**Solar floating pool skimmer: product brief**

**Who and why**
- Owners of private pools who are tired of netting leaves and insects by hand.
- They want a small cordless robot that roams the surface, collects debris and lives on sunlight.
- We sell online. It travels as one parcel, and the buyer sets it up alone.

**Market and volume**
- 20,000 a year.
- Middle of the market: cost matters, but a leak or an early return costs us more than a better part.

**What it must do**
- Gather leaves, insects and debris down to 0.5 mm, and keep it when stopping or turning.
- Hold at least 3.5 litres and 1 kg of wet debris, still afloat and steerable.
- Cruise at 8 m a minute or more; propulsion rated at 8 W in all.
- Run 21 hours at cruising speed on a full battery, without sun.
- Charge from the sun while working, and from USB-C (5 V, 2 A) within 8 hours.
- Take commands from a phone at the poolside.
- Turn away from walls, without scuffing tiles or liner.
- Not get stuck on ledges up to 100 mm under water.

**Handling**
- Emptied with wet hands and no tools.
- At most 5.5 kg dry, and 700 x 470 x 210 mm ready for the carton.
- Carried by one hand; the grip takes a 100 N pull along the craft.
- Drives stop when it is lifted out.

**Environment**
- Chlorinated or salt water, and full sun all season.
- Winter storage in an unheated shed, down to -10 °C.
- Electronics sealed to IPX7.

**Delivery and service**
- Survives a 0.8 m drop in its carton.
- Any lithium battery must be cleared for parcel transport (UN 38.3).
- A workshop can replace battery and electronics without breaking the hull.

**Open**
- Processes, suppliers and everything inside are the designer's choice.

**Design reasoning**

**What floats, and what may leak**

Three demands pull against each other: a wide mouth at the surface, dry electronics, and 1 kg of wet leaves on a craft of about 5 kg. I measure x from bow to stern, y to starboard and z up from the keels.

A single hull would need a tunnel cut through it for the debris. Two pontoons 83 mm wide leave a channel 230 mm wide between them, inside an overall width of 418. The debris is held in that channel, close to the middle of the craft.

The obvious way to float is to seal the pontoons. Each would then have about 1.4 m of seam and at least 19 screw holes in its inner wall, and one bad joint would sink that side. I let the pontoons flood instead and put a blown HDPE float in each, closed by one welded plug. A float is 478 long, about 67 high and 75 wide. Less its corners and a saddle for the roller motor, that is about 2.1 litres.

The waterline is meant to lie at z 78 by the intake. Less the saddles, floats and electronics box cut the surface over 2 x 434 x 75 + 94 x 178 = 82,000 mm², so 1 kg net sinks the craft by 12 mm if it stays level. It won't, because the debris lies ahead of the middle. The floats therefore stand about 6 mm higher at the bow than at the stern.

**Getting leaves in and keeping them in**

A bare mouth works only while the craft moves ahead; when it backs off a wall, the catch floats out. I put a vaned roller in the mouth, 64 mm across with its axis at z 103. Its tips reach down to z 71, 7 mm into the water and 8 mm above the basket's lip. A slotted ramp rises toward it at 30 degrees. The water leaves through slots in the basket's floor and eleven tall slots in its rear wall, all covered by a mesh with 0.2 mm openings.

The basket lifts out with the roller in it, so the roller needs a drive that parts by itself. A motor in the basket would need a wet connector at every emptying. A spur pair meshes as the basket drops in: module 1.5, 12 and 24 teeth, centres 27 mm apart. Keys under the rim place the gear within 0.15 mm lengthwise, and posts on the lid hold the basket down. The geared motor gives 0.03 N m at 160 rpm, so the roller has 0.06 N m at 80 rpm before friction. A 100 g clump at the vane tip needs 1 N x 0.032 m = 0.03 N m. On a jam the driver backs off and stops.

**Pushing and turning**

One propeller with a rudder turns a craft only while it pushes ahead, and a wall stops that. Two reversible propellers, 156 mm apart, can turn it on the spot. Each is 58 mm across with a pitch of 30.

At 8 m a minute the immersed front, about 31,000 mm², drags 0.3 N with a drag coefficient of 1. With a thrust coefficient of 0.2, one propeller at 2,000 rpm gives 0.2 x 1000 x 33.3² x 0.058⁴ = 2.5 N at standstill. Its torque there, with a coefficient of 0.02, is about 0.015 N m. The motor is rated at 0.012 and peaks at 0.025, so full speed against a wall is for short bursts only.

A dry motor needs a shaft seal, which drags and wears. I take a wet-rotor motor: potted stator, encapsulated magnet, a 4 mm shaft of 316 stainless steel and two water-lubricated bushes. The propeller sits on a flat, which carries the torque. Its screw has thread locker, because both propellers reverse.

A grille is screwed in at each end of each duct: one between the duct's vanes and the propeller, one on the duct's rear edge. Their gaps are under 4 mm, too narrow for a child's finger. Rings and spokes cover about a third of the duct, which takes some of the 2.5 N.

**Power and the dry box**

The pack holds 7.2 V x 6.4 Ah = 46 Wh. Over 21 hours that allows 2.2 W, of which the roller motor takes 1.1 W at its rated 0.15 A. At the full 8 W the pack lasts under 6 hours. A 372 x 192 mm panel fills most of the lid and gives 10 W.

Battery and board, with its Bluetooth controller, share one PC-ABS tub, which lets the radio through. A 3 mm silicone cord is squeezed by a quarter under a cover with twelve screws. The box hangs by four screws under the shelf behind the basket. Its flange, 115 x 199 mm, passes through the well, so service never opens the hull.

Eight leads end in M8 plugs on the cover, with enough slack for the box to come forward. Sensor, lamp and roller leads run along the tops of the pontoons, and ribs pinch the thruster leads to the walls, clear of the propellers. The M8 plugs are all alike and could be swapped. Only the works and a workshop handle them, and the board inside has different sockets, but a swap could put the solar panel's 18 V on a sensor's input. Before release, coding, pole count or lead length must rule that out.

**Hands, walls and ledges**

The handle is part of the bow deck, so a carried craft hangs stern down. The rearmost drain slots end at x 105, so some water stays in the sterns until the craft is set down level. Loaded, it weighs 6 kg, or 59 N, plus that water; the 100 N pull is shared by four screws at 25 N each, helped by dowels. The lid hooks in behind the hand hole, and the same fingers that carry the craft lift its nose.

Eight soft-tyred rollers, two at each corner, are the outermost points and touch the wall first. Two ultrasonic sensors look ahead and 20 degrees outward. Against ledges, two bars slide down 45 mm behind the bows. They reach 122 mm below the water, so they meet a 100 mm ledge when only the first 110 mm of the bows are over it.

**Making and assembling it**

At 20,000 a year the plastics earn injection moulds. I hold most walls near 2.2 mm with about 1 degree of draft, and most of the lid's ribs near 1.4 mm. ASA takes the sunlit hull, deck and lid; PP the ramp and floor; an impact-modified PP copolymer the basket, its handle and the roller; glass-filled PP the propellers and roller brackets; acetal the gears, hubs and bars. Floats, lenses, thruster housings, duct grilles and the pieces of the corner units serve both sides from one tool each. Shells, side plates, deck covers, bar guides and propellers are handed and need pairs.

The two side plates are the spine. Moulded dowels place each cross member before its screws go in. Thrusters, corner units, roller drive and box are built first. Floor, ramp, sensor beam, handle and stern frame go on the starboard plate, and the port plate closes the frame. Floats, shells and deck covers follow, then the lid, the plugged box through the well, and the basket. It takes 121 screws, which is a lot of labour; in return the main units can be replaced.

**Check against the brief**

Three changes required before release are not yet in the model: a flap on the lip, M8 plugs that can't be swapped, and a tougher PP for ramp and floor.

- Size: met, 632 x 418 x 183 mm over rollers and hinge strip, within 700 x 470 x 210.
- One parcel, set up alone: it ships assembled; the first start has to be tried with buyers.
- Mass: estimated at 5.0 kg; to be weighed.
- Volume held: met for 3.5 litres; 246 x 205 x 87 mm up to the rim is 4.4 litres, about 4 after the roller's share.
- Gathering debris of 0.5 mm: to be tested. Keeping it: missed at a standstill. The mesh is fine enough, but its welded hem must hold, and a stopped roller leaves at least 8 mm open above the lip. Before release, a soft flap on the lip must close that gap wherever the roller stops, and bend both ways for the vanes, which turn back on a jam; whether it holds the catch and still lets leaves in has to be tested.
- 1 kg load: to be tested. I estimate water at z 108 by the sensors, whose lower edges are at 110. Those 2 mm are a thin margin. The trim has to be worked out from weighed parts, and the sensors set higher if ripples reach them.
- Propulsion power: met, two motors of 4 W make the 8 W asked.
- Cruising speed, 21 hours and phone control: to be tested. Beside the roller's 1.1 W, the 3.3 V rail may draw 0.8 W, which leaves 0.3 W for thrusters and lamps; that budget has to be worked out first.
- Sun charging: to be tested; a 24-hour day at 2.2 W needs about 7 hours of full sun through the 1 A charger.
- USB-C charging: about 5 hours at 5 V and 1.9 A before losses; to be tested.
- Walls and ledges: to be tested. The bars must be set by hand.
- Emptying without tools: met, the lid swings open and the basket lifts out with nothing to unscrew. With wet hands: to be tested, as the lid's hooks hold with about 20 N.
- Carrying by one hand, and grip at 100 N: to be tested.
- Stop on lifting: an accelerometer does it; to be tested. Bathers could touch the blades in an open duct without lifting anything, so each duct has a grille at both ends that keeps a child's finger out. The grilles' cost in thrust and running time has to be tested, and whether leaves clog them.
- IPX7: to be tested on every box and roller drive. With lid open and basket out, I estimate water only 2 mm below the box's seam, so the cord must be sound.
- Chlorine, salt and sun: to be tested over a season.
- Frost: to be tested. Ordinary PP turns brittle near 0 °C, and a basket of it dropped in a cold shed may crack. The basket, its handle and the roller are therefore of an impact-modified PP copolymer, in a grade meant to stay tough at -10 °C; a drop at that cold and their stiffness with 1 kg have to be tested. The ramp and floor are still of ordinary PP and have to change to that grade too.
- Carton drop and UN 38.3: to be tested, the latter with the pack's supplier.
- Service: met; four screws and eight plugs free the box, whose 199 mm flange passes between the basket's ledges, 221 mm apart.
- Cost: not costed. The number of moulds and screws is where I would look first.

design.py (build123d, millimetres) builds the pieces and their assembly, and ends with product, the parts list, where each made piece names the folder of its shop programs. Its other words: bodies: what moves as one, the first standing still; joins: how the copies of a body hold; joints: a tree, each at 0 in the pose drawn; after: joints that move first; holds_by: the pair that keeps a setting, or hand, or load; loose: taken away before the rest moves; lifted: off the floor for this move; stops: copies that meet at the end of a range; couples: gears, screws, belts and cables; cables: drawn only; order: each copy with the way it comes from, and how far; show: about six seconds of the product at work; limbs: a latch, tab or flap that bends as part of its piece; carries: the load of its use; yearly: how many are made in a year; spec: the ratings, loads, sizes and flows of such a product; drives: what moves each axis; tools: tool points with their payload; balances: it walks, flies, swims or balances. Part 1 of 3:

FILE: design.py
"""Solar pool skimmer: a floating catamaran robot with a lift-out basket under a solar lid.

x runs from bow to stern, y to starboard, z up from the keels."""
import functools
import math

from build123d import *


# ---------------------------------------------------------------- mouldings and screws
WALL = 2.2
DRAFT = 1.0
RIB_DRAFT = 0.6
RIB = 1.4
SHUT_OFF = 3.5  # the least lean of steel that shuts on steel
INSIDE_R, ROOT_R = WALL / 2, 0.5  # in the corners between walls, and at the roots of ribs
GAP = 0.2  # between mouldings that lie side by side
SCREW, PILOT, PILOT_DEPTH, CLEAR = 2.9, 2.4, 9, 3.3  # thread-forming screws to ISO 7049
SMALL_SCREW, SMALL_PILOT, SMALL_CLEAR = 2.2, 1.8, 2.5
BOSS, HEAD_ROOM = 6, 6.6
SCREW_RIB = 6  # a rib that takes a screw from the side
PIN = 4  # ISO 2338
DOWEL, DOWEL_LENGTH = 3, 3  # moulded on; they place a piece before its screws go in
LEAD_D, CLIP_GAP = 3, 2.7  # motor and solar leads, and the ribs that pinch them

# ---------------------------------------------------------------- pontoons
WALL_Y = 115  # inner faces of the pontoons
PLATE_Y = WALL_Y + WALL
FLAT_Y, FLAT_EDGE = 198, 4
# side profiles (x, z, radius) from the inner wall outward
PONTOON = {
    WALL_Y: [(-264, 0, 48), (-294, 28, 38), (-294, 98, 30), (-262, 128, 26), (-200, 136, 120), (200, 121, 120), (266, 116, 24), (291, 98, 18), (291, 36, 30), (250, 0, 55)],
    142: [(-248, 4, 48), (-285, 33, 33), (-284, 94, 24), (-254, 119, 30), (-200, 132, 120), (200, 118, 120), (262, 113, 24), (283, 97, 16), (283, 38, 28), (241, 4, 52)],
    168: [(-231, 12, 48), (-273, 39, 28), (-272, 91, 19), (-247, 110, 32), (-200, 122, 120), (200, 111, 120), (253, 107, 22), (270, 94, 13), (270, 40, 26), (229, 12, 50)],
    FLAT_Y - FLAT_EDGE: [(-214, 22, 48), (-255, 44, 22), (-255, 86, 14), (-241, 97, 26), (-205, 105, 120), (200, 96, 120), (240, 95, 20), (253, 88, 10), (253, 40, 24), (217, 21, 48)],
}
# plans (x, y, radius) of the wall under the deck, from its foot upward
BAND_Z = 136
UPPER_HULL = {
    84: [(-291, 100, 0), (-252, 172, 36), (-160, 172, 70), (-98, 168, 60), (137, 181, 60), (270, 156, 16), (287, 100, 0)],
    110: [(-287, 100, 0), (-244, 168, 46), (-160, 168, 70), (-98, 151, 45), (137, 161, 50), (268, 139, 13), (280, 100, 0)],
    BAND_Z: [(-282, 100, 0), (-238, 167, 52), (-160, 168, 70), (-98, 141, 35), (137, 153, 40), (266, 129, 11), (272, 100, 0)],
    186: [(-277, 100, 0), (-236, 164, 52), (-160, 165, 70), (-98, 137, 35), (137, 149, 40), (265, 125, 11), (269, 100, 0)],
}
GRIP = [(-92, 104, 10), (130, 101, 10), (130, 130, 10), (-92, 134, 10)]
SEAT_Y = 127  # where the shell's screw seats meet the side plate's bosses
KEEL_SCREWS = [(x, 10) for x in (-200, 5, 200)]  # (x, z)
GRIP_SCREWS = [(-65, 121), (110, 119)]
ROOF_SCREWS = [(-222, 152)]  # under the deck cover
SHELL_SCREWS = KEEL_SCREWS + GRIP_SCREWS + ROOF_SCREWS
LAMP_AT, LAMP_TURN = (-263, 147, 124), 15
LENS_W, LENS_H, LENS_DEPTH, LENS_WALL = 27, 12, 10, 1.3
LAMP_BOARD, LAMP_BOARD_X, LAMP_LEDGE = (24, 9, 1), 6.5, 0.7
WALL_POCKET = (-119, -75, 136, 156)  # x0, x1, z0, z1 of the oblong dent in each inner wall
DRIVE_RECESS = (-160, -118, 55, 108)  # round the pinion, in the starboard wall
DRAINS_X, DRAIN = (-95, -25, 90), (30, 11, 14)  # length, z0, z1
WALL_HOLES, WALL_HOLE = [(x + shift, z) for x in (-67, -49) for shift, z in ((0, 94), (9, 84))], 3
SHOULDER_SEAM_X, SHOULDER_SEAM_Y = -181, (169, 194)
BOW_LEAD, STERN_LEAD = (-205, 126, 12), (141, 136, 14)  # (x, z, diameter) of the holes that the leads' plugs pass
WALL_CLIP_X, WALL_CLIPS_Z = 176, (62, 84, 104)  # they keep a thruster's lead from its propeller
# the hull floods, and the floats set the waterline at z = 78 by the roller, whose vanes dip 7 deep; 1 kg in the basket leaves sensors and rim dry
FLOAT_BOW_X, FLOAT_X, FLOAT_Y, FLOAT_WIDTH, FLOAT_WALL, FLOAT_EDGE = -240, 238, 157.9, 74.8, 2, 11
FLOAT_BOW_Z, FLOAT_STERN_Z = (35, 102.5), (30, 96)  # bottom and top
FLOAT_NECK_D, FLOAT_NECK, FLOAT_NECK_Z, SADDLE_Z = 22, 8, 66, 59.5

# ---------------------------------------------------------------- deck and cross members
CROWN_Z, CROWN_R = 180.5, 716
SHOULDER_AT, SHOULDER_R = (97.5, 91), 82  # (y, z) centre and radius of the deck covers
SEAM_Y = 110
SPAN_Y = WALL_Y - GAP / 2  # ends of the cross members
WELL = [(-201, -WALL_Y, 14), (223, -WALL_Y, 26), (223, WALL_Y, 26), (-201, WALL_Y, 14)]
DECK_SCREWS_X, DECK_SCREW_Z, CUP_DEPTH = (-178, 10, 185), 159, 2.6
DECK_SEAT_Y = WALL_Y + CUP_DEPTH + WALL
HANDLE_Y = SEAM_Y - 0.5  # its seams leave room for the vestiges of the deck covers' gates
HANDLE = [(-292.5, 0, 700), (-275.5, HANDLE_Y, 0), (-198, HANDLE_Y, 0), (-203, 95, 10), (-189, 0, 500)]
HAND_HOLE, HAND_HOLE_Z = [(-276, 0, 300), (-264, 76, 24), (-211, 83, 17), (-219, 0, 500)], 143
HANDLE_SCREWS, HANDLE_DOWELS = [(-255, 152), (-208, 152)], [(-216, 152), (-246, 152)]  # (x, z)
NOSE_SEAT_X, NOSE_SEAT_R, NOSE_SEAT_Z, NOSE_RAMP, FUNNEL_TILT = -220.5, 275, 170, 14, 12
KEEPER, KEEPER_Z, KEEPER_DRAFT = (-210, -205, -22, 22), 154, 2
KEEPER_LEAD_IN, KEEPER_LEAD_IN_DEPTH = 30, 3
PEG_AT, PEG, PEG_HOLE = (-199.5, 15), (1, 1.6), (3, 2.3)  # half sizes; the holes are long enough for the lid to stray by 2
FASCIA_Z, FASCIA_SCREW, FASCIA_SEAT_Z = 135, (-266, 94), 163
SENSOR_AT, SENSOR_TURN, SENSOR_D, SLEEVE_D = (-234, 53, 118), 20, 16, 20
BEAM = [(-219, 26, 4), (-239.8, 37, 5), (-228.2, 69, 5), (-219, 76, 4), (-219, SPAN_Y, 1.5), (-195, SPAN_Y, 3)]
BEAM_Z = (100, 138)
BEAM_SCREWS, BEAM_DOWELS = [(-215.7, 106), (-215.7, 130)], [(-203, 105), (-209, 115)]
GRILLE_AT, GRILLE_SLOPE, GRILLE_LENGTH = (-242, 0, 10), 30, 58
GRILLE_PITCH, GRILLE_SLOT, GRILLE_HOLES_Y, GRILLE_HOLE = 9.8, 4.4, (-68.6, 0, 68.6), (22, 13)
GRILLE_SCREWS, GRILLE_DOWELS = [(12, 6), (46, 6)], [(4.5, 6), (53.5, 6)]  # along and above the ramp
FLOOR_X, FLOOR_Z = (-158, 165), 4.8
FLOOR_SCREWS, FLOOR_DOWELS = [(x, 12) for x in (-130, 40, 140)], [(x, 12) for x in (-121, 131)]
FLOOR_RIBS_X, FLOOR_DRAINS = (-130, -45, 40, 90, 140), [(x, y) for x in (-90, 65) for y in (-60, 60)]
SHELF_X, SHELF_Z, STERN_Z, SKIRT_Z = (104, 225), 149, 168.5, 118
TRANSOM_X = 264
STERN_SCREWS, STERN_DOWELS = [(122, 141), (207, 141), (248, 158)], [(255, 130), (112, 130)]
SHELF_WINDOW_X, SHELF_CLIPS_Y = 214, (45, -25)  # the solar lead's way
HATCH_X, HATCH_D = 174, 46
BOX_HANGERS, HANGER_Z = [(x, side * y) for x, y in ((144, 38), (203, 44)) for side in (1, -1)], 123
STRIP = [(222.9, 97, 20), (212.8, SEAM_Y - GAP / 2, 0), (267.5, SEAM_Y - GAP / 2, 0), (270, 0, 2000)]
STRIP_Z, STRIP_LIP_Z, STRIP_TAB_Z = 183, 166, 158
STRIP_SCREWS = [(-67, 164.3, 0), (0, 171.7, 2), (67, 164.3, 0)]  # (y, z, how deep the head is sunk)

# ---------------------------------------------------------------- lid, drawn shut
HINGE_X, HINGE_Z, KNUCKLE = 240, 176, 5
LID_OPEN, LID_STOP = 88, 102  # at its stop the lid stays open on a slope of 10 degrees
LUG_Y, LUG_RIB, HINGE_PIN = (53, 81), 3, 36
LID = [(-235, 0, 250), (-194.5, 114.3, 16), (221.4, 114.3, 26)]
NOSE_RIB = [(-216.5, 0, 340), (-188, 103.3, 5), (0, 103.3, 0)]
LID_TOP = [(-222, 0, 250), (-186, 100, 14), (221, 100, 16)]
LID_Z = (171.5, 174, HINGE_Z + KNUCKLE)  # underside, edge and top
PANEL, PANEL_THICK, PANEL_LEDGE = (-160, 212, -96, 96), 3.5, (7, 32)  # the ledge is wider by the hinge
TRAY, TRAY_Z, RING_Z = (-163, 219.5, -106, 106), (166, 168), 162
TRAY_SCREWS = [(x, side * 100.3) for x in (-105, -10, 85, 175) for side in (1, -1)]
GRID_X, GRID_PITCH, GRID_ROWS = -129, (40.5, 39), 9
RING_D, LIGHTENING_D = 27, 52
WINDOW = (-90, 75, -10.5, 10.5)
PRESSER_AT, PRESSER_D, PRESSER_Z = (-48, 39), 48, 147.5
CROSS_RIB_X, CROSS_RIB_Z = (106.5, 113.5), 151
LEAD_BOSS_AT, LEAD_BOSS_D, JUNCTION_D = (193, 67), 32, 18
SOLAR_LEAD, PLUG_HOLE = (206, 88), 11
POST_X, POST_Y, POST_Z = (-159, -131), (102, 112), 125
HOOK_Y, HOOK_ROOT_Z, HOOK_THICK, HOOK_GAP, BARB, BARB_RAMP = (10, 18), 174.8, (1.8, 1.55), 0.8, 1.6, 35

# ---------------------------------------------------------------- basket, drawn in its seat
BASKET_LIFT = 248
BASKET = [(-196, 105.5, 0), (-128, 105.5, 0), (-124, 110, 0), (-47, 110, 0), (-43.5, 105.5, 0), (89.4, 105.5, 13)]
BASKET_Z, BASKET_WALL, BASKET_DRAFT = (28, 117), 2, 1.2
RIM, RIM_Z, MOUTH_X, LIP_Z = (-193, 97, -113.5, 113.5), 111, -184, 63
CHEEK = [(-188, RIM_Z, 0), (-177, 74, 1.5), (-171, 74, 1.5), (-169.5, 82, 0), (-163.5, 82, 0), (-162.3, LIP_Z, 0)]  # its edge leans over the lip
SLATS, SLAT_X, SLAT_Y, SLAT_PITCH, SLAT_GAP = 20, -124.7, 95, 9.3, 4.4
OUTLETS, OUTLET_PITCH, OUTLET, OUTLET_Z = 11, 16.8, 8, (38, 94)  # tall slots in the rear wall
FOOT_SLIT_X, KEY_X = (-80, -58), 24  # the keys under the rim stand this far ahead and astern of the roller
NET_THICK, NET_EDGE = 0.3, 2.5  # the filter mesh, and its welded hem round the slots
BASKET_GATE_X, NET_HOLE = SLAT_X + 10.5 * SLAT_PITCH, 5.5  # the mesh is welded round the vestige of the gate, on a slat
BAIL_X, BAIL_Z, BAIL_FINS, BAIL_FIN, BAIL_WEB_Y, LEG_Y, BAIL_DRAFT = (-80, -49), 147, 5, 1.6, 96, 105.9, 0.55
LEG_SCREW = (10.2, 101)  # ahead and astern of a leg's middle, and y
ROLLER_X, ROLLER_Z, ROLLER_D, ROLLER_HALF, VANES = -148, 103, 64, 102.9, 4
DRUM_D, DRUM_LENGTH, ROLLER_WEB = 42, 14, (33, 15)  # the webs' distance from the middle, and their radius
SEAT_D, HOOD_R, STUB_D, STUB, STUB_FLAT = 16, (20.4, 23.5), 11, 8, 4.6
# coarse teeth, which keep a contact ratio of 1.1 when the basket's play opens their centres by 0.6
MODULE, PINION_TEETH, GEAR_TEETH, PROFILE_SHIFT, BACKLASH, MESH_ANGLE = 1.5, 12, 24, 0.3, 0.35, 20
MESH = MODULE * (PINION_TEETH + GEAR_TEETH) / 2
TO_PINION = Vector(0, 0, -1).rotate(Axis.Y, -MESH_ANGLE)
PINION_X, PINION_Z = ROLLER_X + MESH * TO_PINION.X, ROLLER_Z + MESH * TO_PINION.Z
PINION_Y, PINION_WIDTH, PINION_RECESS, RETAINER = 106.4, 6.6, 1.8, (4, 9.7, 1.3)
CASE_Y, CASE_SIDE, CASE_SCREW, CASE_FLANGE, CASE_LENGTH = 125.4, 35, 13, (3, 5.5), 52
CASE_LIP, CASE_NOSE, LEAD_CUP = 1.2, 12, (7, 6)
GEARMOTOR_D, GEARMOTOR_LENGTH, GEARMOTOR_FLATS = 20, 43, 15.2

# ---------------------------------------------------------------- thrusters and bars
THRUSTER_AT = (243, 78, 37)
POD_R, POD_LENGTH, POD_EAR, POD_LEAD, POD_SCREWS, POD_DOWELS = 18, 43, 20.2, 9, (-11, -22), (-4, -28.5)
STATOR_D, STATOR_Z, STATOR_SPIGOT, MAGNET_D, SHAFT_D = 30, (-27, -5), (28, 4), 12, 4
BUSH_D, BUSH_LENGTH, BUSH_FLANGE, BUSH_Z, END_PLAY = 5.5, 4, (9.5, 0.75), (-33, 22), 0.3
BUSH_CORED, BUSH_SEAT_DEPTH = 5.3, 5  # the seats are cored small and reamed to H7
SHAFT_Z, SHAFT_CHAMFER, SHAFT_FLAT, SHAFT_THREAD, SHAFT_THREAD_DEPTH = (-37.5, 37.5), 0.3, 1.55, 2, 5
CAP_THICK, CAP_LIP, TAIL_Z, GUARD_R, GUARD_Z = 2.5, 4.5, 26.5, 32, (20, 46)
PROP_D, PROP_PITCH, PROP_Z, PROP_HUB, BLADES = 58, 30, 28, (12, 15), 3
# the grilles at both ends of a duct: foot, thickness, and the screws' distance from the shaft
INLET_GRILLE, OUTLET_GRILLE = (26, 1.8, 22.7), (GUARD_Z[1], 2, 35.6)
DUCT_RINGS = [7.7 + 5 * k for k in range(5)]  # middle radii; the gaps stay under 4, which keeps a child's finger out
BAR_X, BAR, BAR_Z, BAR_TRAVEL, BAR_PEG_Z = -177, (14, 4), (1, 78), 45, 72
GUIDE_Z, GUIDE_SCREWS, GUIDE_DOWELS, BAR_PAD_Z = (6, 78), [(-190.5, 66), (-163.5, 22)], [(-163.5, 66), (-190.5, 22)], 14
BUMPER, BUMPER_SUNK = (10, 3), 2.3

# ---------------------------------------------------------------- electronics box
BOX, BOX_Z, BOX_FLANGE, COVER_THICK = (124, 214, -87, 87), (60, 108), 12.5, 2.5
BOX_X = (BOX[0] + BOX[1]) / 2
COVER_Z = BOX_Z[1] + COVER_THICK
CORD, CORD_OUT, GROOVE = 3, 3.2, (4, 2.25)
COVER_LIP, COVER_RIB, COVER_RIB_Y = 8, 6, 50  # they keep the cover flat between its screws
BOX_SCREWS = [(x, y) for x in (BOX[0] - 8.7, BOX[1] + 8.7) for y in (-75, -25, 25, 75)] + [(x, y) for x in (146, 192) for y in (BOX[2] - 8.7, BOX[3] + 8.7)]
# keyed M8 sockets in the cover, at its front, where a hand reaches them while the box is half in
LEAD_SOCKETS = {"starboard sensor": (135, 61), "starboard lamp": (135, 76), "roller": (154, 61), "starboard thruster": (154, 76),
                "port sensor": (135, -61), "port lamp": (135, -76), "solar": (154, -61), "port thruster": (154, -76)}
LEAD_THREAD, LEAD_SOCKET, LEAD_NUT, PLUG = 8, (-6.5, 11), (10, 2.5), (10, 20, 5)  # the plug's diameter, length and thread
PLUG_Z = BOX_Z[1] + LEAD_SOCKET[1] - PLUG[2]
VENT_AT = (192, 73)
TURRET, TURRET_Z, PORT_Y, PANEL_THREAD = (HATCH_X - 17, HATCH_X + 17, -29, 29), 138, 12, 12
WASHER, WASHER_FITTED = (12, 15, 1), 0.8
BEZEL_D, O_RING, O_GROOVE = 18, 1.5, (2, 1.15)  # the rings are squeezed by 23%
BOARD, BOARD_Z, BOARD_SCREW = (78, 116, 1.6), 99, (34, 26)
PACK, PACK_PAD, PAD_SIZE = (70, 76, 22), 3, (62, 60, 4)
PACK_Z = BOX_Z[0] + WALL + PACK_PAD - 0.8
STRAP_X = 39
# keyed sockets on the main board, (x, y) from the middle of the box
SOCKETS = {"starboard sensor": (-27, 51), "starboard lamp": (-14, 51), "roller": (0, 51), "starboard thruster": (23, 51), "usb": (31, 41),
           "port sensor": (-27, -51), "port lamp": (-14, -51), "solar": (0, -52), "port thruster": (23, -51), "button": (28, -41), "battery": (-27, 39)}

# ---------------------------------------------------------------- corner rollers
CORNER_AT, CORNER_TURN = (287, 165), 23
WHEEL_D, WHEEL_H, WHEEL_Z, WHEEL_SPAN, HUB_D, TREAD = 36, 18, 53, 56.6, 29, 20
BRACKET_Z, LOBE_R = (49, 75), 15
BRACKET_BACK, BRACKET_HALF, BRACKET_PLATE, BRACKET_POST = 22.5, 36, 2.7, -3
BRACKET_SCREWS, BRACKET_SCREW_Z = (-8, 8), 61

# ---------------------------------------------------------------- feature helpers
UP, DOWN, AFT, AHEAD, STARBOARD, PORT = (0, 0, 1), (0, 0, -1), (1, 0, 0), (-1, 0, 0), (0, 1, 0), (0, -1, 0)


def along_x(x=0):
    """Sketch (y, z) at x; depth runs toward +x."""
    return Plane((x, 0, 0), x_dir=(0, 1, 0), z_dir=(1, 0, 0))


def along_y(y=0):
    """Sketch (x, z) at y; depth runs toward -y."""
    return Plane((0, y, 0), x_dir=(1, 0, 0), z_dir=(0, -1, 0))


def lean(depth, draft=DRAFT):
    return abs(depth) * math.tan(math.radians(draft))


def corners(points):
    """Each corner (u, v, radius) with the unit vectors to its two neighbours."""
    for k, (u, v, *r) in enumerate(points):
        at = Vector(u, v)
        yield at, (Vector(*points[k - 1][:2]) - at).normalized(), (Vector(*points[(k + 1) % len(points)][:2]) - at).normalized(), r[0] if r else 0


def outline(points):
    """A closed wire through corners (u, v) or rounded corners (u, v, radius)."""
    turns = []
    for at, back, on, r in corners(points):
        half = math.radians(back.get_angle(on)) / 2
        reach = r / math.tan(half)
        turns.append((at + back * reach, at + (back + on).normalized() * (r / math.sin(half) - r), at + on * reach) if r else (at, None, at))
    edges = []
    for (start, middle, end), (following, _, _) in zip(turns, turns[1:] + turns[:1]):
        if middle is not None:
            edges.append(Edge.make_three_point_arc(start, middle, end))
        if (following - end).length > 1e-6:
            edges.append(Edge.make_line(end, following))
    return Wire(edges)


def inset(points, by):
    """The same corners, moved inward (outward if negative)."""
    hand = math.copysign(1, sum(a[0] * b[1] - b[0] * a[1] for a, b in zip(points, [*points[1:], points[0]])))
    moved = []
    for at, back, on, r in corners(points):
        a, b = Vector(back.Y, -back.X) * hand, Vector(-on.Y, on.X) * hand
        to = at + (a + b) * (by / (1 + a.dot(b)))
        moved.append((to.X, to.Y, max(r - by * math.copysign(1, on.cross(back).Z * hand), 0.2) if r else 0))
    return moved


def rect(u0, u1, v0, v1, r=0):
    return [(u0, v0, r), (u1, v0, r), (u1, v1, r), (u0, v1, r)]


def slot(u0, u1, v0, v1):
    return rect(u0, u1, v0, v1, min(abs(u1 - u0), abs(v1 - v0)) / 2 - 0.05)


def strip(a, b, width):
    """The footprint of a rib from a to b."""
    a, b = Vector(*a), Vector(*b)
    side = (b - a).normalized().cross(Vector(0, 0, 1)) * (width / 2)
    return [(p.X, p.Y) for p in (a + side, b + side, b - side, a - side)]


def both(half):
    """An outline that is symmetric in v, from its upper half."""
    return [*half, *((p[0], -p[1], *p[2:]) for p in half[::-1] if p[1])]


def pad(points, start, end, draft=DRAFT, on=Plane.XY):
    """A sketch extruded from start to end above its plane, tapering by draft."""
    if not draft:
        return Solid.extrude(on.offset(start) * Face(outline(points)), on.z_dir * (end - start))
    return Solid.make_loft([on.offset(start) * outline(points), on.offset(end) * outline(inset(points, lean(end - start, draft)))], ruled=True)


def pad_x(points, start, end, draft=DRAFT):
    return pad(points, start, end, draft, along_x())


def pad_y(points, start, end, draft=DRAFT):
    return pad(points, -start, -end, draft, along_y())


def brick(x0, x1, y0, y1, z0, z1):
    return Solid.make_box(abs(x1 - x0), abs(y1 - y0), abs(z1 - z0), Plane((min(x0, x1), min(y0, y1), min(z0, z1))))


def peg(at, way, d, length, draft=DRAFT):
    """A round boss or hole of diameter d at its start, tapering by draft."""
    seat = Plane(at, z_dir=way)
    return Solid.make_cone(d / 2, d / 2 - lean(length, draft), length, seat) if draft else Solid.make_cylinder(d / 2, length, seat)


def pilot(at, way, depth=PILOT_DEPTH, d=PILOT):
    """The cored hole for a thread-forming screw that enters at `at`."""
    return peg(Vector(at) - Vector(way) * 0.3, way, d, depth + 0.3, RIB_DRAFT)


def bore(at, way, d, length):
    """A plain round hole or shank."""
    return peg(at, way, d, length, 0)


def tube(at, way, d, wall, length):
    """A ring rib that thins toward its free end."""
    return peg(at, way, d, length, RIB_DRAFT).cut(peg(at, way, d - 2 * wall, length, -RIB_DRAFT))


def square(u, v, half_u, half_v=None, r=0):
    return rect(u - half_u, u + half_u, v - (half_v or half_u), v + (half_v or half_u), r)


def flatted(d, flat, start, end):
    """A round on the z axis with one flat, which faces +x."""
    return bore((0, 0, start), UP, d, end - start).cut(brick(flat, d, -d, d, start - 1, end + 1))


def around(shape, count, first=0):
    return [shape.rotate(Axis.Z, first + 360 * k / count) for k in range(count)]


def turned(profile):
    """A profile of (radius, height) revolved about z."""
    return Solid.revolve(Plane.XZ * Face(outline(profile)), 360, Axis.Z)


def dowel(at, way):
    r = DOWEL / 2
    return Plane(at, z_dir=way) * turned([(0, 0), (r, 0), (r - 0.03, DOWEL_LENGTH - 0.6), (r - 0.5, DOWEL_LENGTH), (0, DOWEL_LENGTH)])


def dowel_hole(at, way):
    return bore(Vector(at) - Vector(way) * 0.3, way, DOWEL + 0.1, DOWEL_LENGTH + 0.8)


def clip(at, way, along):
    """Two ribs that pinch a lead, which runs along them."""
    return [pad(square(0, side * (CLIP_GAP + RIB) / 2, 4, RIB / 2), 0, 1.5 * LEAD_D, RIB_DRAFT, Plane(at, x_dir=along, z_dir=way)) for side in (1, -1)]


def fuse(first, *others):
    return first.fuse(*others)


def across(*shapes):
    """The shapes and their mirror images on the port side."""
    return [*shapes, *(s.mirror(Plane.XZ) for s in shapes)]


def inside_corners(shape):
    """The edges at which two faces fold toward each other by more than 30 degrees."""
    normals, found = {}, []
    for face in shape.faces():
        for edge in face.edges():
            normal = face.normal_at(edge @ 0.5)
            if edge in normals and normals[edge].cross(normal).dot(edge % 0.5) > 0.5:
                found.append(edge)
            normals[edge] = normal
    return found


def within(edges, x=(-400, 400), y=(-400, 400), z=(-400, 400)):
    """The edges whose middles lie in these spans; the span of y holds on both sides."""
    return [edge for edge in edges if x[0] < (at := edge @ 0.5).X < x[1] and y[0] < abs(at.Y) < y[1] and z[0] < at.Z < z[1]]


def near(level, by=0.05):
    return level - by, level + by


def round_roots(builder, radius=ROOT_R, **spans):
    """Fillets the inside corners that lie in these spans."""
    fillet(within(inside_corners(builder.part), **spans), radius)


def cut(*shapes):
    add(list(shapes), mode=Mode.SUBTRACT)


def keep(shape):
    add(shape, mode=Mode.INTERSECT)


# ---------------------------------------------------------------- pontoons
def under_shoulder(depth):
    """All that lies this far under the deck covers' top."""
    return Solid.make_loft([Wire.make_circle(SHOULDER_R - depth, Plane((x, *SHOULDER_AT), x_dir=DOWN, z_dir=AFT)) for x in (-320, 0, 320)])


def on_shoulder(edges, depth, by):
    """The open edges that lie this far under the deck covers' top."""
    return [edge for edge in edges if not edge.is_closed and abs(SHOULDER_R - depth - math.dist(SHOULDER_AT, tuple(edge @ 0.5)[1:])) < by]


def corner_seat(ahead, side=1):
    """Between the two rollers of a corner; x points away from the hull. ahead: 1 at the bow, -1 at the stern."""
    return Location((-ahead * CORNER_AT[0], side * CORNER_AT[1], 0), (0, 0, side * (180 - CORNER_TURN if ahead > 0 else CORNER_TURN)))


def corner_pocket(ahead, grow):
    """The hull's pocket for a corner bracket; it opens straight ahead or astern."""
    mouth = pad_x(inset(rect(120.5, 192.5 + 2 * grow, BRACKET_Z[0] - 0.9, BRACKET_Z[1] + 0.9, 1), -grow), -ahead * 300, -ahead * 235, RIB_DRAFT)
    return mouth & corner_seat(ahead) * brick(-BRACKET_BACK - grow, 60, -80, 80, 0, 120)


def corner_screw_holes(ahead):
    """Slots along x through a pocket's floor, wide enough for the slanting screws."""
    spots = [(corner_seat(ahead) * Pos(-BRACKET_BACK - WALL / 2, y, BRACKET_SCREW_Z)).position for y in BRACKET_SCREWS]
    return [pad_x(square(p.Y, p.Z, 2.25, CLEAR / 2, 1.5), p.X - ahead * 4, p.X + ahead * 4, 0) for p in spots]


def oval(wide, high):
    return Wire([Edge.make_ellipse(wide / 2, high / 2)])


def lamp_face(at=(0, 0, 0)):
    """The front of the starboard lamp; its z points into the hull."""
    turn = math.radians(LAMP_TURN)
    return Plane(at, x_dir=(math.sin(turn), math.cos(turn), 0), z_dir=(math.cos(turn), -math.sin(turn), 0))


def oval_cone(wide, high, start, end, draft=RIB_DRAFT):
    """An oval along x that tapers astern."""
    less = 2 * lean(end - start, draft)
    return Solid.make_loft([along_x(start) * oval(wide, high), along_x(end) * oval(wide - less, high - less)], ruled=True)


def lamp_socket():
    return Pos(LAMP_AT) * oval_cone(LENS_W + 0.2, LENS_H + 0.2, -6, 42)


def lamp_pod():
    """The fairing of a bow lamp."""
    return Pos(LAMP_AT) * Solid.make_loft([lamp_face() * oval(LENS_W + 7, LENS_H + 5.5), along_x(46) * oval(LENS_W + 9, LENS_H + 9)], ruled=True)


@functools.cache
def hull_body(depth):
    """The starboard pontoon's skin, or the room that lies this far inside it."""
    rows = [along_y(y - (0.6 * depth if y > WALL_Y else 0)) * outline(inset(profile, depth)) for y, profile in PONTOON.items()]
    flat = along_y(FLAT_Y - depth) * outline(inset(PONTOON[FLAT_Y - FLAT_EDGE], FLAT_EDGE + 0.8 * depth))
    plans = [Plane.XY.offset(z) * outline(inset(plan, depth)) for z, plan in UPPER_HULL.items()]
    seat, well = SEAT_Y + WALL - depth, HEAD_ROOM + 2 * depth
    with BuildPart() as hull:
        add(Solid.make_loft(plans[:3]))
        add(Solid.make_loft(plans[2:], ruled=True))
        keep(under_shoulder(WALL + 0.1 + depth))
        add(Solid.make_loft(rows))
        add(Solid.make_loft([rows[-1], flat], ruled=True))
        if depth == WALL:
            fillet(within(hull.edges(), y=near(FLAT_Y - WALL)), INSIDE_R)
        cut(pad_y(inset(GRIP, -depth), FLAT_Y + 1, seat, 2), corner_pocket(1, depth), corner_pocket(-1, depth))
        cut(*(pad_y(slot(x - well / 2, x + well / 2, -20, z + well / 2), seat, FLAT_Y, -RIB_DRAFT) for x, z in KEEL_SCREWS))
        cut(*(peg((x, seat, z), STARBOARD, well, 45, -RIB_DRAFT) for x, z in ROOF_SCREWS))
        cut(brick(-320, 320, 60, PLATE_Y - depth / 2, -10, 200))
    return hull.part


def lug_notches():
    """Where the deck cover's lugs pass through the shell's roof; they widen toward its edge"""
    return [pad_y(square(x, 166, SCREW_RIB / 2 + 0.6, 12), SEAT_Y + 3.5, PLATE_Y - 1, -SHUT_OFF) for x in DECK_SCREWS_X]


def shell_corners(shell):
    """The corners at the floor of the grip, round the grip inside, under the roof, and behind the corner pockets and screw wells."""
    edges = inside_corners(shell)
    grip = within(edges, x=(GRIP[0][0] - 2, GRIP[1][0] + 2), y=(SEAT_Y, FLAT_Y - FLAT_EDGE), z=(GRIP[1][1] - 5, BAND_Z))
    pockets = [edge for z in (BRACKET_Z[0] - 0.9 - WALL, BRACKET_Z[1] + 0.9 + WALL) for edge in within(edges, y=(140, 180), z=near(z, 1))]
    wells = [edge for edge in within(edges, z=(0, 17)) if abs((edge @ 0.5).Y - SEAT_Y - WALL) > 0.1]
    return grip + on_shoulder(edges, 2 * WALL, 0.2) + pockets + wells


@functools.cache
def make_starboard_shell():
    with BuildPart() as shell:
        add(hull_body(0))
        add(lamp_pod())
        cut(hull_body(WALL))
        fillet(shell_corners(shell.part), INSIDE_R)
        for x in ((-300, -250), (250, 300)):
            round_roots(shell, x=x, y=(120, 192.3), z=(BRACKET_Z[0] - 1, BRACKET_Z[1] + 1))  # the pockets' floors, clear of the brackets
        cut(lamp_socket())
        cut(brick(SHOULDER_SEAM_X - 0.25, SHOULDER_SEAM_X + 0.25, *SHOULDER_SEAM_Y, 95, 123).cut(hull_body(0).translate((0, 0, -0.3))))
        cut(*lug_notches(), *corner_screw_holes(1), *corner_screw_holes(-1))
        cut(*(bore((x, SEAT_Y - 1, z), STARBOARD, CLEAR, WALL + 2) for x, z in SHELL_SCREWS))
    return shell.part


def port_side(starboard_piece):
    with BuildPart() as piece:
        add(mirror(starboard_piece, Plane.XZ, mode=Mode.PRIVATE))
    return piece.part


def make_port_shell():
    return port_side(make_starboard_shell())


def grille_seat():
    return Location(GRILLE_AT, (0, -GRILLE_SLOPE, 0))


def wall_screws():
    """(x, z) of the screws that pass through a side plate into what lies between the pontoons."""
    ramp = [(grille_seat() * Pos(u, 0, h)).position for u, h in GRILLE_SCREWS]
    return {"handle": HANDLE_SCREWS, "beam": BEAM_SCREWS, "grille": [(p.X, p.Z) for p in ramp], "floor": FLOOR_SCREWS, "stern": STERN_SCREWS,
            "pod": [(THRUSTER_AT[0] + s, THRUSTER_AT[2]) for s in POD_SCREWS], "guide": GUIDE_SCREWS}


def wall_dowels():
    """(x, z) of a side plate's dowels, two for each piece that is screwed to it."""
    ramp = [(grille_seat() * Pos(u, 0, h)).position for u, h in GRILLE_DOWELS]
    pod = [(THRUSTER_AT[0] + s, THRUSTER_AT[2]) for s in POD_DOWELS]
    return [*HANDLE_DOWELS, *BEAM_DOWELS, *((p.X, p.Z) for p in ramp), *FLOOR_DOWELS, *STERN_DOWELS, *pod, *GUIDE_DOWELS]


def case_screws():
    """(x, z) of the two screws that hold the roller drive to its side plate."""
    return [(PINION_X + x, PINION_Z - y) for x, y in case_corners(-1)]


def wall_dents(grow):
    """The screw cups and the oblong dent in a side plate, grown by this much."""
    cups = [peg((x, WALL_Y - 0.5 + grow / 2, DECK_SCREW_Z), STARBOARD, HEAD_ROOM + 2 * grow, CUP_DEPTH + 0.5 + grow / 2) for x in DECK_SCREWS_X]
    return [*cups, pad_y(inset(slot(*WALL_POCKET), -grow), WALL_Y - 0.5 + grow / 2, WALL_Y + 2.5 + grow, 3)]


def along_float(x, bow, stern):
    return bow + (stern - bow) * (x - FLOAT_BOW_X) / (FLOAT_X - FLOAT_BOW_X)


def float_bottom(x, under=0):
    return x, along_float(x, FLOAT_BOW_Z[0], FLOAT_STERN_Z[0]) - under


def float_top(x, over=0):
    return x, along_float(x, FLOAT_BOW_Z[1], FLOAT_STERN_Z[1]) + over


def side_plate(with_drive):
    """The inner wall of the starboard pontoon."""
    rim = hull_body(0).faces().sort_by(Axis.Y)[0]
    with BuildPart() as plate:
        extrude(rim, WALL, dir=PORT)
        add(wall_dents(WALL))
        add([peg((x, PLATE_Y, z), STARBOARD, BOSS + 0.3, SEAT_Y - PLATE_Y) for x, z in SHELL_SCREWS])
        # ribs that hold the float, and low ones that locate the shell
        add([pad_y(strip(float_bottom(x - 16, 1.2), float_bottom(x + 16, 1.2), 2), PLATE_Y, 142, RIB_DRAFT) for x in (-135, 0, 150)])
        add([pad_y(strip(float_top(x - 12, 1.2), float_top(x + 12, 1.2), 2), PLATE_Y, 142, RIB_DRAFT) for x in (-190, 190)])
        add([pad_y(square(x, FLOAT_NECK_Z, 1, 12), PLATE_Y, 142, RIB_DRAFT) for x in (FLOAT_BOW_X - 1.2, FLOAT_X + 1.2)])
        add([pad_y(square(x, FLOAT_NECK_Z, 0.8, 16), PLATE_Y, FLOAT_Y - FLOAT_WIDTH / 2 - GAP, RIB_DRAFT) for x in (-200, -70, 60, 190)])
        add([pad_y(square(x, z, 20, 0.8), PLATE_Y, PLATE_Y + 2.5, 0) for x in (-85, 100) for z in (3.9, 164)])
        add([rib for z in WALL_CLIPS_Z for rib in clip((WALL_CLIP_X, WALL_Y, z), PORT, UP)])
        # ledges under the basket's rim, whose keys drop between them, and ribs beside its guides
        add([pad_y(rect(a, b, RIM_Z - WALL, RIM_Z), WALL_Y, 110.6, RIB_DRAFT) for a, b in ((-188, ROLLER_X - KEY_X), (ROLLER_X + KEY_X, 85))])
        add([pad_y(rect(a, a + 2, BASKET_Z[0] + 5, b), WALL_Y, 106.2, RIB_DRAFT) for a, b in ((BASKET[1][0] - 0.5, DRIVE_RECESS[2]), (BASKET[4][0] - 0.6, RIM_Z - 1))])
        round_roots(plate, y=near(WALL_Y))
        round_roots(plate, y=near(PLATE_Y), z=(6, 163))
        add([dowel((x, WALL_Y, z), PORT) for x, z in wall_dowels()])
        cut(*wall_dents(0))
        cut(*(pilot((x, SEAT_Y, z), PORT) for x, z in SHELL_SCREWS))
        cut(*(bore((x, WALL_Y - 1, z), STARBOARD, CLEAR, 8) for x, z in [*sum(wall_screws().values(), []), *((x, DECK_SCREW_Z) for x in DECK_SCREWS_X)]))
        cut(*(bore((x, WALL_Y - 1, z), STARBOARD, d, 4) for x, z, d in (BOW_LEAD, STERN_LEAD, *((*spot, WALL_HOLE) for spot in WALL_HOLES))))
        cut(*(pad_y(slot(x - DRAIN[0] / 2, x + DRAIN[0] / 2, *DRAIN[1:]), WALL_Y - 1, PLATE_Y + 1, 0) for x in DRAINS_X))
        if with_drive:
            add([peg((x, PLATE_Y, z), STARBOARD, BOSS + 0.3, CASE_Y - PLATE_Y) for x, z in case_screws()])
            add(tube((PINION_X, PLATE_Y, PINION_Z), STARBOARD, CASE_NOSE + 3.6, 1.8, CASE_Y - PLATE_Y - GAP))  # centres the drive by its nose
            x0, x1, z0, z1 = DRIVE_RECESS
            cut(pad_y([(x0, z0, 20), (x1, z0, 20), (x1, z1, 1), (x0, z1, 1)], WALL_Y - 0.1, WALL_Y + 0.6, 0))
            add(bore((PINION_X, WALL_Y + 0.6, PINION_Z), PORT, 22, 2))
            cut(*(pilot((x, CASE_Y, z), PORT, 8.6) for x, z in case_screws()))
            cut(bore((PINION_X, PLATE_Y + 1, PINION_Z), PORT, 6, 6))
    return plate.part


def make_starboard_plate():
    return side_plate(True)


def make_port_plate():
    return port_side(side_plate(False))


def deck_pilots():
    return [pilot((x, DECK_SEAT_Y, DECK_SCREW_Z), STARBOARD) for x in DECK_SCREWS_X]


@functools.cache
def make_starboard_deck_cover():
    rim = [Plane.XY.offset(z) * outline(inset(UPPER_HULL[z], -0.5)) for z in sorted(UPPER_HULL)[2:]]
    seat = DECK_SEAT_Y
    with BuildPart() as cover:
        add(Solid.make_loft(rim, ruled=True))
        add(pad(inset(UPPER_HULL[BAND_Z], -0.5), BAND_Z, 120, -DRAFT))
        keep(under_shoulder(0))
        cut(under_shoulder(WALL), brick(-320, 320, 60, SEAM_Y + GAP / 2, 100, 200), pad(WELL, 150, 190, 0))
        lower = [edge for edge in on_shoulder(cover.edges(), WALL, 0.05) if (edge @ 0.5).Y > WALL_Y + 1]
        fillet(lower, ROOT_R)  # blunts the feather edge of the bow lobe
        for x in DECK_SCREWS_X:
            add(pad(rect(x - SCREW_RIB / 2, x + SCREW_RIB / 2, seat, seat + 10), 172, DECK_SCREW_Z - 3.5, RIB_DRAFT) & under_shoulder(WALL / 3))
        cut(*deck_pilots())
    return cover.part


def make_port_deck_cover():
    return port_side(make_starboard_deck_cover())


def float_body(depth):
    """The float about its own middle plane, with a saddle for the roller drive."""
    front, back = PINION_X - 23, PINION_X + 23
    profile = inset([(*float_bottom(FLOAT_BOW_X), 20), (*float_bottom(FLOAT_X), 18), (*float_top(FLOAT_X), 14), (*float_top(back), 14), (back - 2, SADDLE_Z, 5),
                     (front + 2, SADDLE_Z, 5), (*float_top(front), 14), (*float_top(FLOAT_BOW_X), 18)], depth)
    with BuildPart() as body:
        add(pad_y(profile, 0, FLOAT_WIDTH / 2 - depth))
        fillet(body.faces().sort_by(Axis.Y)[-1].edges(), FLOAT_EDGE - depth)
        mirror(about=Plane.XZ)
        r = FLOAT_NECK_D / 2 - depth
        add(Plane((FLOAT_X, 0, FLOAT_NECK_Z), z_dir=AFT) * turned([(0, -5), (r + 7 - 0.4 * depth, -5), (r, 2 - 0.4 * depth), (r, FLOAT_NECK + depth), (0, FLOAT_NECK + depth)]))
    return body.part


def make_float():
    with BuildPart() as blown:
        add(float_body(0))
        cut(float_body(FLOAT_WALL))
    return blown.part


def make_float_plug():
    r = FLOAT_NECK_D / 2 - FLOAT_WALL - 0.05
    with BuildPart() as plug:
        add(turned([(0, 0), (r - 1.5, 0), (r - 1.4, -3), (r - 0.4, -3), (r, -2.5), (r, 0), (FLOAT_NECK_D / 2, 0), (FLOAT_NECK_D / 2, 1.6), (0, 1.6)]))
    return plug.part


def lens_room():
    """The room behind the ledge that the lamp board is glued on."""
    return oval_cone(LAMP_BOARD[0] + GAP, LAMP_BOARD[1] + GAP, LAMP_BOARD_X, LENS_DEPTH + 1, -RIB_DRAFT)


def make_lamp_lens():
    """About the middle of the lamp's face; turned over, it serves the port side."""
    behind_face = lambda depth: pad(square(0, 0, 40), depth, 40, 0, lamp_face())
    with BuildPart() as lens:
        add(oval_cone(LENS_W + 0.1, LENS_H + 0.1, -6, LENS_DEPTH, DRAFT) & behind_face(0))
        add(oval_cone(LENS_W + 1.8, LENS_H + 1.8, -6, 6, DRAFT).cut(behind_face(0)) & behind_face(-LENS_WALL))
        cut(lens_room(), oval_cone(LAMP_BOARD[0] - 2 * LAMP_LEDGE, LAMP_BOARD[1] - 2 * LAMP_LEDGE, LAMP_BOARD_X, -6, DRAFT) & behind_face(0.3))
    return lens.part


def lamp_board_seat():
    return Plane((LAMP_BOARD_X + LAMP_BOARD[2], 0, 0), x_dir=STARBOARD, z_dir=AHEAD).location


def make_potting():
    """Resin poured on the back of the lamp board, which shuts it out from the LED."""
    with BuildPart() as resin:
        add(lens_room() & brick(LAMP_BOARD_X + LAMP_BOARD[2], LENS_DEPTH, -20, 20, -20, 20))
    return resin.part


def make_lamp_board():
    length, width, thick = LAMP_BOARD
    with BuildPart() as board:
        with BuildSketch():
            Ellipse(length / 2, width / 2)
        extrude(amount=thick)
    return board.part


# ---------------------------------------------------------------- corner rollers
def bracket_outline():
    y = WHEEL_SPAN / 2
    with BuildSketch() as lobes:
        with Locations((0, y), (0, -y)):
            Circle(LOBE_R)
        Polygon(*both([(-BRACKET_BACK, BRACKET_HALF), (-8, BRACKET_HALF + 1), (3, y)]), align=None, mode=Mode.ADD)
        fillet([v for v in lobes.vertices() if abs(v.X - 3) < 0.01 and abs(v.Y) < y], 12)
    return lobes.sketch


def wheel_pins():
    return [(0, side * WHEEL_SPAN / 2) for side in (1, -1)]


def bracket_pilots():
    return [pilot((-BRACKET_BACK, y, BRACKET_SCREW_Z), AFT) for y in BRACKET_SCREWS]


def make_corner_bracket():
    low, top = BRACKET_Z[0] + BRACKET_PLATE, BRACKET_Z[1] - BRACKET_PLATE
    with BuildPart() as bracket:
        extrude(Pos(0, 0, top) * bracket_outline(), BRACKET_PLATE, dir=UP)
        add(pad(rect(-BRACKET_BACK, WALL - BRACKET_BACK, -BRACKET_HALF + 0.5, BRACKET_HALF - 0.5), top, low, RIB_DRAFT))
        add(pad(rect(0.4, 2.6, -9.5, 9.5), top, low, RIB_DRAFT))
        add([pad(rect(-BRACKET_BACK + 1, -11.5, y - SCREW_RIB / 2, y + SCREW_RIB / 2), top, low, RIB_DRAFT) for y in BRACKET_SCREWS])
        add([peg((BRACKET_POST, 0, top), DOWN, BOSS + 0.3, top - low, RIB_DRAFT), pad(rect(BRACKET_POST, 1, -0.8, 0.8), top, low, RIB_DRAFT)])
        add([bore((x, y, top), DOWN, 8, top - WHEEL_Z - WHEEL_H - 0.3) for x, y in wheel_pins()])
        cut(pilot((BRACKET_POST, 0, low), UP, top - low))
        cut(*(bore((x, y, BRACKET_Z[1] - 0.8), DOWN, PIN + 0.05, 4.2) for x, y in wheel_pins()))
        cut(*(bore((x, y, top - 1), UP, 1.6, 5) for x, y in [*wheel_pins(), (BRACKET_POST, 0)]))
        cut(*bracket_pilots())
    return bracket.part


def make_bracket_foot():
    low = BRACKET_Z[0]
    with BuildPart() as foot:
        extrude(Pos(0, 0, low) * bracket_outline(), BRACKET_PLATE, dir=UP)
        add([bore((x, y, low), UP, 8, WHEEL_Z - 0.3 - low) for x, y in wheel_pins()])
        cut(*(bore((x, y, low + 0.8), UP, PIN + 0.05, 4.2) for x, y in wheel_pins()), bore((BRACKET_POST, 0, low), UP, CLEAR, 4))
    return foot.part


def hub_rim():
    """From the edge to the middle, where a ridge keys the tyre on."""
    r = HUB_D / 2
    return [(r - 0.15, WHEEL_H / 2), (r, 1), (r + 0.8, 0.8), (r + 0.8, 0)]


def make_wheel_hub():
    r, half, web = HUB_D / 2, WHEEL_H / 2, 1.1
    upper = [(PIN / 2 + 0.1, 0), (PIN / 2 + 0.2, half), (4, half), (4.15, web, INSIDE_R), (r - 2.2, web, INSIDE_R), (r - 2.05, half), *hub_rim()]
    with BuildPart() as hub:
        add(turned(both(upper)))
    return hub.part

def make_tyre():
    """Moulded over its hub; the tread is a fine diamond."""
    r, half = WHEEL_D / 2, WHEEL_H / 2
    groove = brick(r - 0.45, r + 1, -0.3, 0.3, -half + 1, half - 1)
    with BuildPart() as tyre:
        add(turned(both([*hub_rim()[::-1], (r - 0.1, half, 1.5), (r, 0)])))
        for slant in (24, -24):
            cut(*around(groove.rotate(Axis.X, slant), TREAD, slant / 8))
    return tyre.part


# ---------------------------------------------------------------- cross members
def under_crown(depth):
    """All that lies this far under the middle deck's top."""
    r, edge = CROWN_R - depth, WALL_Y + 40
    low = CROWN_Z - CROWN_R + math.sqrt(r * r - edge * edge)
    sides = Wire.make_polygon([(edge, low), (edge, 60), (-edge, 60), (-edge, low)], close=False)
    return Solid.extrude(along_x(-330) * Face(Wire([Edge.make_three_point_arc((-edge, low), (0, CROWN_Z - depth), (edge, low)), *sides.edges()])), (660, 0, 0))


def end_ribs(spots, start, past):
    """Ribs at both ends of a cross member, from the level `start` to `past` beyond each screw."""
    return across(*(pad(rect(x - SCREW_RIB / 2, x + SCREW_RIB / 2, SPAN_Y - 10.5, SPAN_Y - 1), start, z + past, RIB_DRAFT) for x, z in spots))


def end_pilots(spots):
    return across(*(pilot((x, SPAN_Y, z), PORT) for x, z in spots))


def end_dowel_holes(spots):
    """In both ends of a cross member; the second is a slot, by as much as the member's length may stray."""
    (x0, z0), (x1, z1) = spots
    r, stray = DOWEL / 2 + 0.05, 0.004 * abs(x1 - x0)
    return across(dowel_hole((x0, SPAN_Y, z0), PORT), pad_y(slot(x1 - r - stray, x1 + r + stray, z1 - r, z1 + r), SPAN_Y + 0.3, SPAN_Y - DOWEL_LENGTH - 0.5, 0))


def hand_hole(grow, bottom):
    """The funnel that the fingers go through; its chamfer falls astern, so that they get under the lid's nose."""
    rows = ((185, -6, FUNNEL_TILT), (173 - grow / 2, 5.5, FUNNEL_TILT), (bottom, 11.5, 0))
    return Solid.make_loft([(Plane.XY.offset(z) * outline(inset(both(HAND_HOLE), by - grow))).rotate(Axis((HAND_HOLE[1][0], 0, z), STARBOARD), tilt) for z, by, tilt in rows], ruled=True)


def handle_top(depth):
    """All under the handle's top, which slopes down to the seat of the lid's nose."""
    return under_crown(depth).cut(peg((NOSE_SEAT_X + NOSE_SEAT_R, 0, NOSE_SEAT_Z - depth), UP, 2 * NOSE_SEAT_R, 14, NOSE_RAMP - 90))


def keeper_slot(grow):
    """The T-shaped slot that the lid's hooks enter; they catch under its front wall."""
    front, back, _, half = KEEPER
    plan = both([(front, half, ROOT_R), (back, half, ROOT_R), (back, 4), (back + 3, 4)])
    return pad(inset(plan, -grow), KEEPER_Z - (0 if grow else 0.1), NOSE_SEAT_Z + (-1 if grow else 1), -KEEPER_DRAFT)


def keeper_lead_in():
    """A chamfer on the keeper's front edge; it takes in the hooks of a lid that the sun has lengthened."""
    front, half = KEEPER[0], HOOK_Y[1] + 1
    return pad(rect(front, front + 2, -half, half), NOSE_SEAT_Z - KEEPER_LEAD_IN_DEPTH, NOSE_SEAT_Z + 1, -KEEPER_LEAD_IN)


def make_handle():
    x0, x1 = HANDLE_SCREWS[0][0] - 12, HANDLE_SCREWS[1][0] + 5
    with BuildPart() as handle:
        add(handle_top(0))
        cut(handle_top(WALL))
        keep(pad(both(HANDLE), 160, 185, 0))
        # ledges under the deck covers, side walls and screw ribs
        for side in (1, -1):
            add(brick(x0, x1, side * (SEAM_Y - 3), side * SPAN_Y, 160, 180) & under_crown(WALL + 0.3).cut(under_crown(2 * WALL + 0.3)))
            add(brick(x0, x1, side * (SEAM_Y - 3), side * HANDLE_Y, 160, 180) & handle_top(1).cut(under_crown(WALL + 1)))
        add(across(pad(rect(x0 + 0.3, x1 - 0.3, SPAN_Y - WALL, SPAN_Y - 0.05), 168, 147, RIB_DRAFT)))
        round_roots(handle, x=near((x0 + x1) / 2, 10), y=(SEAM_Y - 4, SPAN_Y - 1))
        under_top = under_crown(WALL + 1).fuse(brick(x0, x1, 2 - SEAM_Y, SEAM_Y - 2, 160, 171))
        add([rib & under_top for rib in end_ribs(HANDLE_SCREWS, 171, -4)])
        add(across(peg((*FASCIA_SCREW, 173), DOWN, BOSS + 0.3, 173 - FASCIA_SEAT_Z)))
        add(hand_hole(WALL, HAND_HOLE_Z) & handle_top(WALL / 2))
        round_roots(handle, INSIDE_R, y=(-1, 100), z=(NOSE_SEAT_Z + 2, CROWN_Z))  # the funnel's root under the crown, and under the seat
        round_roots(handle, y=(-1, 90), z=near(NOSE_SEAT_Z - WALL))
        add(keeper_slot(1.8))
        round_roots(handle, x=(KEEPER[0] - 2.5, KEEPER[1] + 6), y=(-1, KEEPER[3] + 3), z=near(NOSE_SEAT_Z - WALL))
        cut(hand_hole(0, HAND_HOLE_Z - 0.5), keeper_slot(0), keeper_lead_in())
        cut(*across(pad(square(*PEG_AT, *PEG_HOLE), 164, 172, 0)))
        cut(*end_pilots(HANDLE_SCREWS), *end_dowel_holes(HANDLE_DOWELS), *across(pilot((*FASCIA_SCREW, FASCIA_SEAT_Z), UP)))
    return handle.part


def fascia_towers(grow):
    """Deep screw wells that reach up to the handle."""
    start = FASCIA_Z - 0.5 + grow / 2
    return across(peg((*FASCIA_SCREW, start), UP, HEAD_ROOM + 0.6 + 2 * grow, FASCIA_SEAT_Z - WALL + grow - start, RIB_DRAFT))


def make_fascia():
    (nose, _, sweep), (corner, y, _) = HANDLE[:2]
    plan = lambda back: both([(nose - 0.6 + back, 0, sweep), (corner + 0.1 + back, SPAN_Y), (-259, SPAN_Y), (-259, 84), (-264, 76)])
    with BuildPart() as fascia:
        add(pad(plan(0), FASCIA_Z, 180, RIB_DRAFT))
        cut(pad(both([(nose + 2.3, 0, sweep), (corner + 3.8, SPAN_Y + 5), (-240, SPAN_Y + 5)]), FASCIA_Z + WALL, 181, -RIB_DRAFT))
        round_roots(fascia, INSIDE_R)
        keep(under_crown(WALL + 0.25))
        add(fascia_towers(WALL))
        cut(*fascia_towers(0), *across(bore((*FASCIA_SCREW, 150), UP, CLEAR, 20)))
    return fascia.part


def sensor_seat(side):
    """On the face of a sensor pod; z looks ahead and a little outward."""
    turn = math.radians(SENSOR_TURN)
    return Plane((SENSOR_AT[0], side * SENSOR_AT[1], SENSOR_AT[2]), x_dir=UP, z_dir=(-math.cos(turn), side * math.sin(turn), 0))


def beam_body(depth):
    return pad([(x, y, max(r, 1.5)) for x, y, r in inset(both(BEAM), depth)], BEAM_Z[0] - depth / 4, BEAM_Z[1] - depth, RIB_DRAFT)


def lead_holes(spot):
    """Cable holes in both ends of a cross member."""
    x, z, d = spot
    return across(peg((x, SPAN_Y + 0.5, z), PORT, d, 4))


def make_sensor_beam(drilled=True):
    with BuildPart() as beam:
        add(beam_body(0))
        cut(beam_body(WALL))
        round_roots(beam, INSIDE_R)
        add(end_ribs(BEAM_SCREWS[:1], BEAM_Z[1] - 1, -4))
        cut(*end_pilots(BEAM_SCREWS), *end_dowel_holes(BEAM_DOWELS), *lead_holes(BOW_LEAD))
        if drilled:
            cut(*(bore(seat.origin + seat.z_dir, -seat.z_dir, SLEEVE_D, 5) for seat in map(sensor_seat, (1, -1))))
    return beam.part


def make_sensor_sleeve():
    """A grommet: its barb springs out behind the beam's wall."""
    r, hold = SLEEVE_D / 2 + 0.2, SENSOR_D / 2 - 0.2
    with BuildPart() as sleeve:
        add(turned([(hold, -9), (r - 0.8, -9), (r - 0.3, -6), (r + 0.5, -3.4), (r + 0.5, -2.7), (r, -2.7), (r, -0.2), (14, -0.2), (14, 2), (12.5, 2), (hold, 0.4)]))
    return sleeve.part


def grille_slots():
    """Two rows of slots on either side of a zigzag rib, which leave room for three round holes."""
    slots, (hole_at, hole_d) = [], GRILLE_HOLE
    for k in range(-11, 12):
        y, split = k * GRILLE_PITCH, (20, 26, 32, 26)[k % 4]
        near = min(abs(y - hole) for hole in GRILLE_HOLES_Y)
        ends = (hole_at - hole_d / 2 - 2, hole_at + hole_d / 2 + 2) if near < hole_d / 2 else (split - 1.3, split + 1.3)
        if abs(y) < SPAN_Y - 14:
            slots += [slot(3.5, ends[0], y - GRILLE_SLOT / 2, y + GRILLE_SLOT / 2), slot(ends[1], GRILLE_LENGTH - 5, y - GRILLE_SLOT / 2, y + GRILLE_SLOT / 2)]
    return slots


def make_grille():
    """The intake ramp, drawn level."""
    with BuildPart() as grille:
        add(pad(rect(0, GRILLE_LENGTH, -SPAN_Y, SPAN_Y), 0, WALL, 0))
        add(across(pad(rect(0, GRILLE_LENGTH, SPAN_Y - WALL, SPAN_Y), WALL, 10, RIB_DRAFT)))
        add(end_ribs(GRILLE_SCREWS, WALL, 4))
        add(pad(rect(GRILLE_LENGTH - 2.5, GRILLE_LENGTH - 0.5, -SPAN_Y + 1, SPAN_Y - 1), 0, -5, RIB_DRAFT))
        cut(*(pad(opening, -0.5, WALL + 1, 0) for opening in grille_slots()))
        cut(*(bore((GRILLE_HOLE[0], y, -1), UP, GRILLE_HOLE[1], 5) for y in GRILLE_HOLES_Y), *end_pilots(GRILLE_SCREWS), *end_dowel_holes(GRILLE_DOWELS))
    return grille.part


def make_floor():
    plan, top = rect(*FLOOR_X, -SPAN_Y, SPAN_Y, 4), FLOOR_Z + WALL
    with BuildPart() as floor:
        add(pad(plan, FLOOR_Z, top + 3.5, RIB_DRAFT))
        cut(pad(inset(plan, WALL), top, top + 4, -RIB_DRAFT))
        add([pad(square(x, 0, 0.8, SPAN_Y - 1), FLOOR_Z, 1, RIB_DRAFT) for x in FLOOR_RIBS_X])  # underneath
        add(across(*(pad(rect(x - SCREW_RIB / 2, x + SCREW_RIB / 2, SPAN_Y - 10.5, SPAN_Y - 0.1), top, z + 4, RIB_DRAFT) for x, z in FLOOR_SCREWS)))
        add(across(*(pad(rect(x - 4.5, x + 4.5, SPAN_Y - WALL - 0.2, SPAN_Y - 0.1), top, z + 4, RIB_DRAFT) for x, z in FLOOR_DOWELS)))
        cut(*(bore((x, y, 0), UP, 4, 10) for x, y in FLOOR_DRAINS), *end_pilots(FLOOR_SCREWS), *end_dowel_holes(FLOOR_DOWELS))
    return floor.part


def stern_body(depth):
    """Shelf, riser and transom, with the cups that the electronics box hangs from."""
    front, riser = SHELF_X
    section = [(front - 0.5, SKIRT_Z - 6), (front, SHELF_Z, 3), (riser, SHELF_Z, 0.6), (riser + 0.3, STERN_Z), (TRANSOM_X, STERN_Z, 3), (TRANSOM_X + 3, SKIRT_Z - 6)]
    with BuildPart() as body:
        add(pad_y(inset(section, depth), -130, 130, 0))
        keep(pad(inset(rect(90, 280, -WALL_Y, WALL_Y), depth), SKIRT_Z - depth / 4, 175, RIB_DRAFT))
        cut(*(peg((x, y, HANGER_Z + WALL - depth), UP, 9 + 2 * depth, 30, -DRAFT) for x, y in BOX_HANGERS))
    return body.part


def strip_pilots():
    return [pilot((SHELF_X[1] + 0.3 + sunk, y, z), AFT) for y, z, sunk in STRIP_SCREWS]
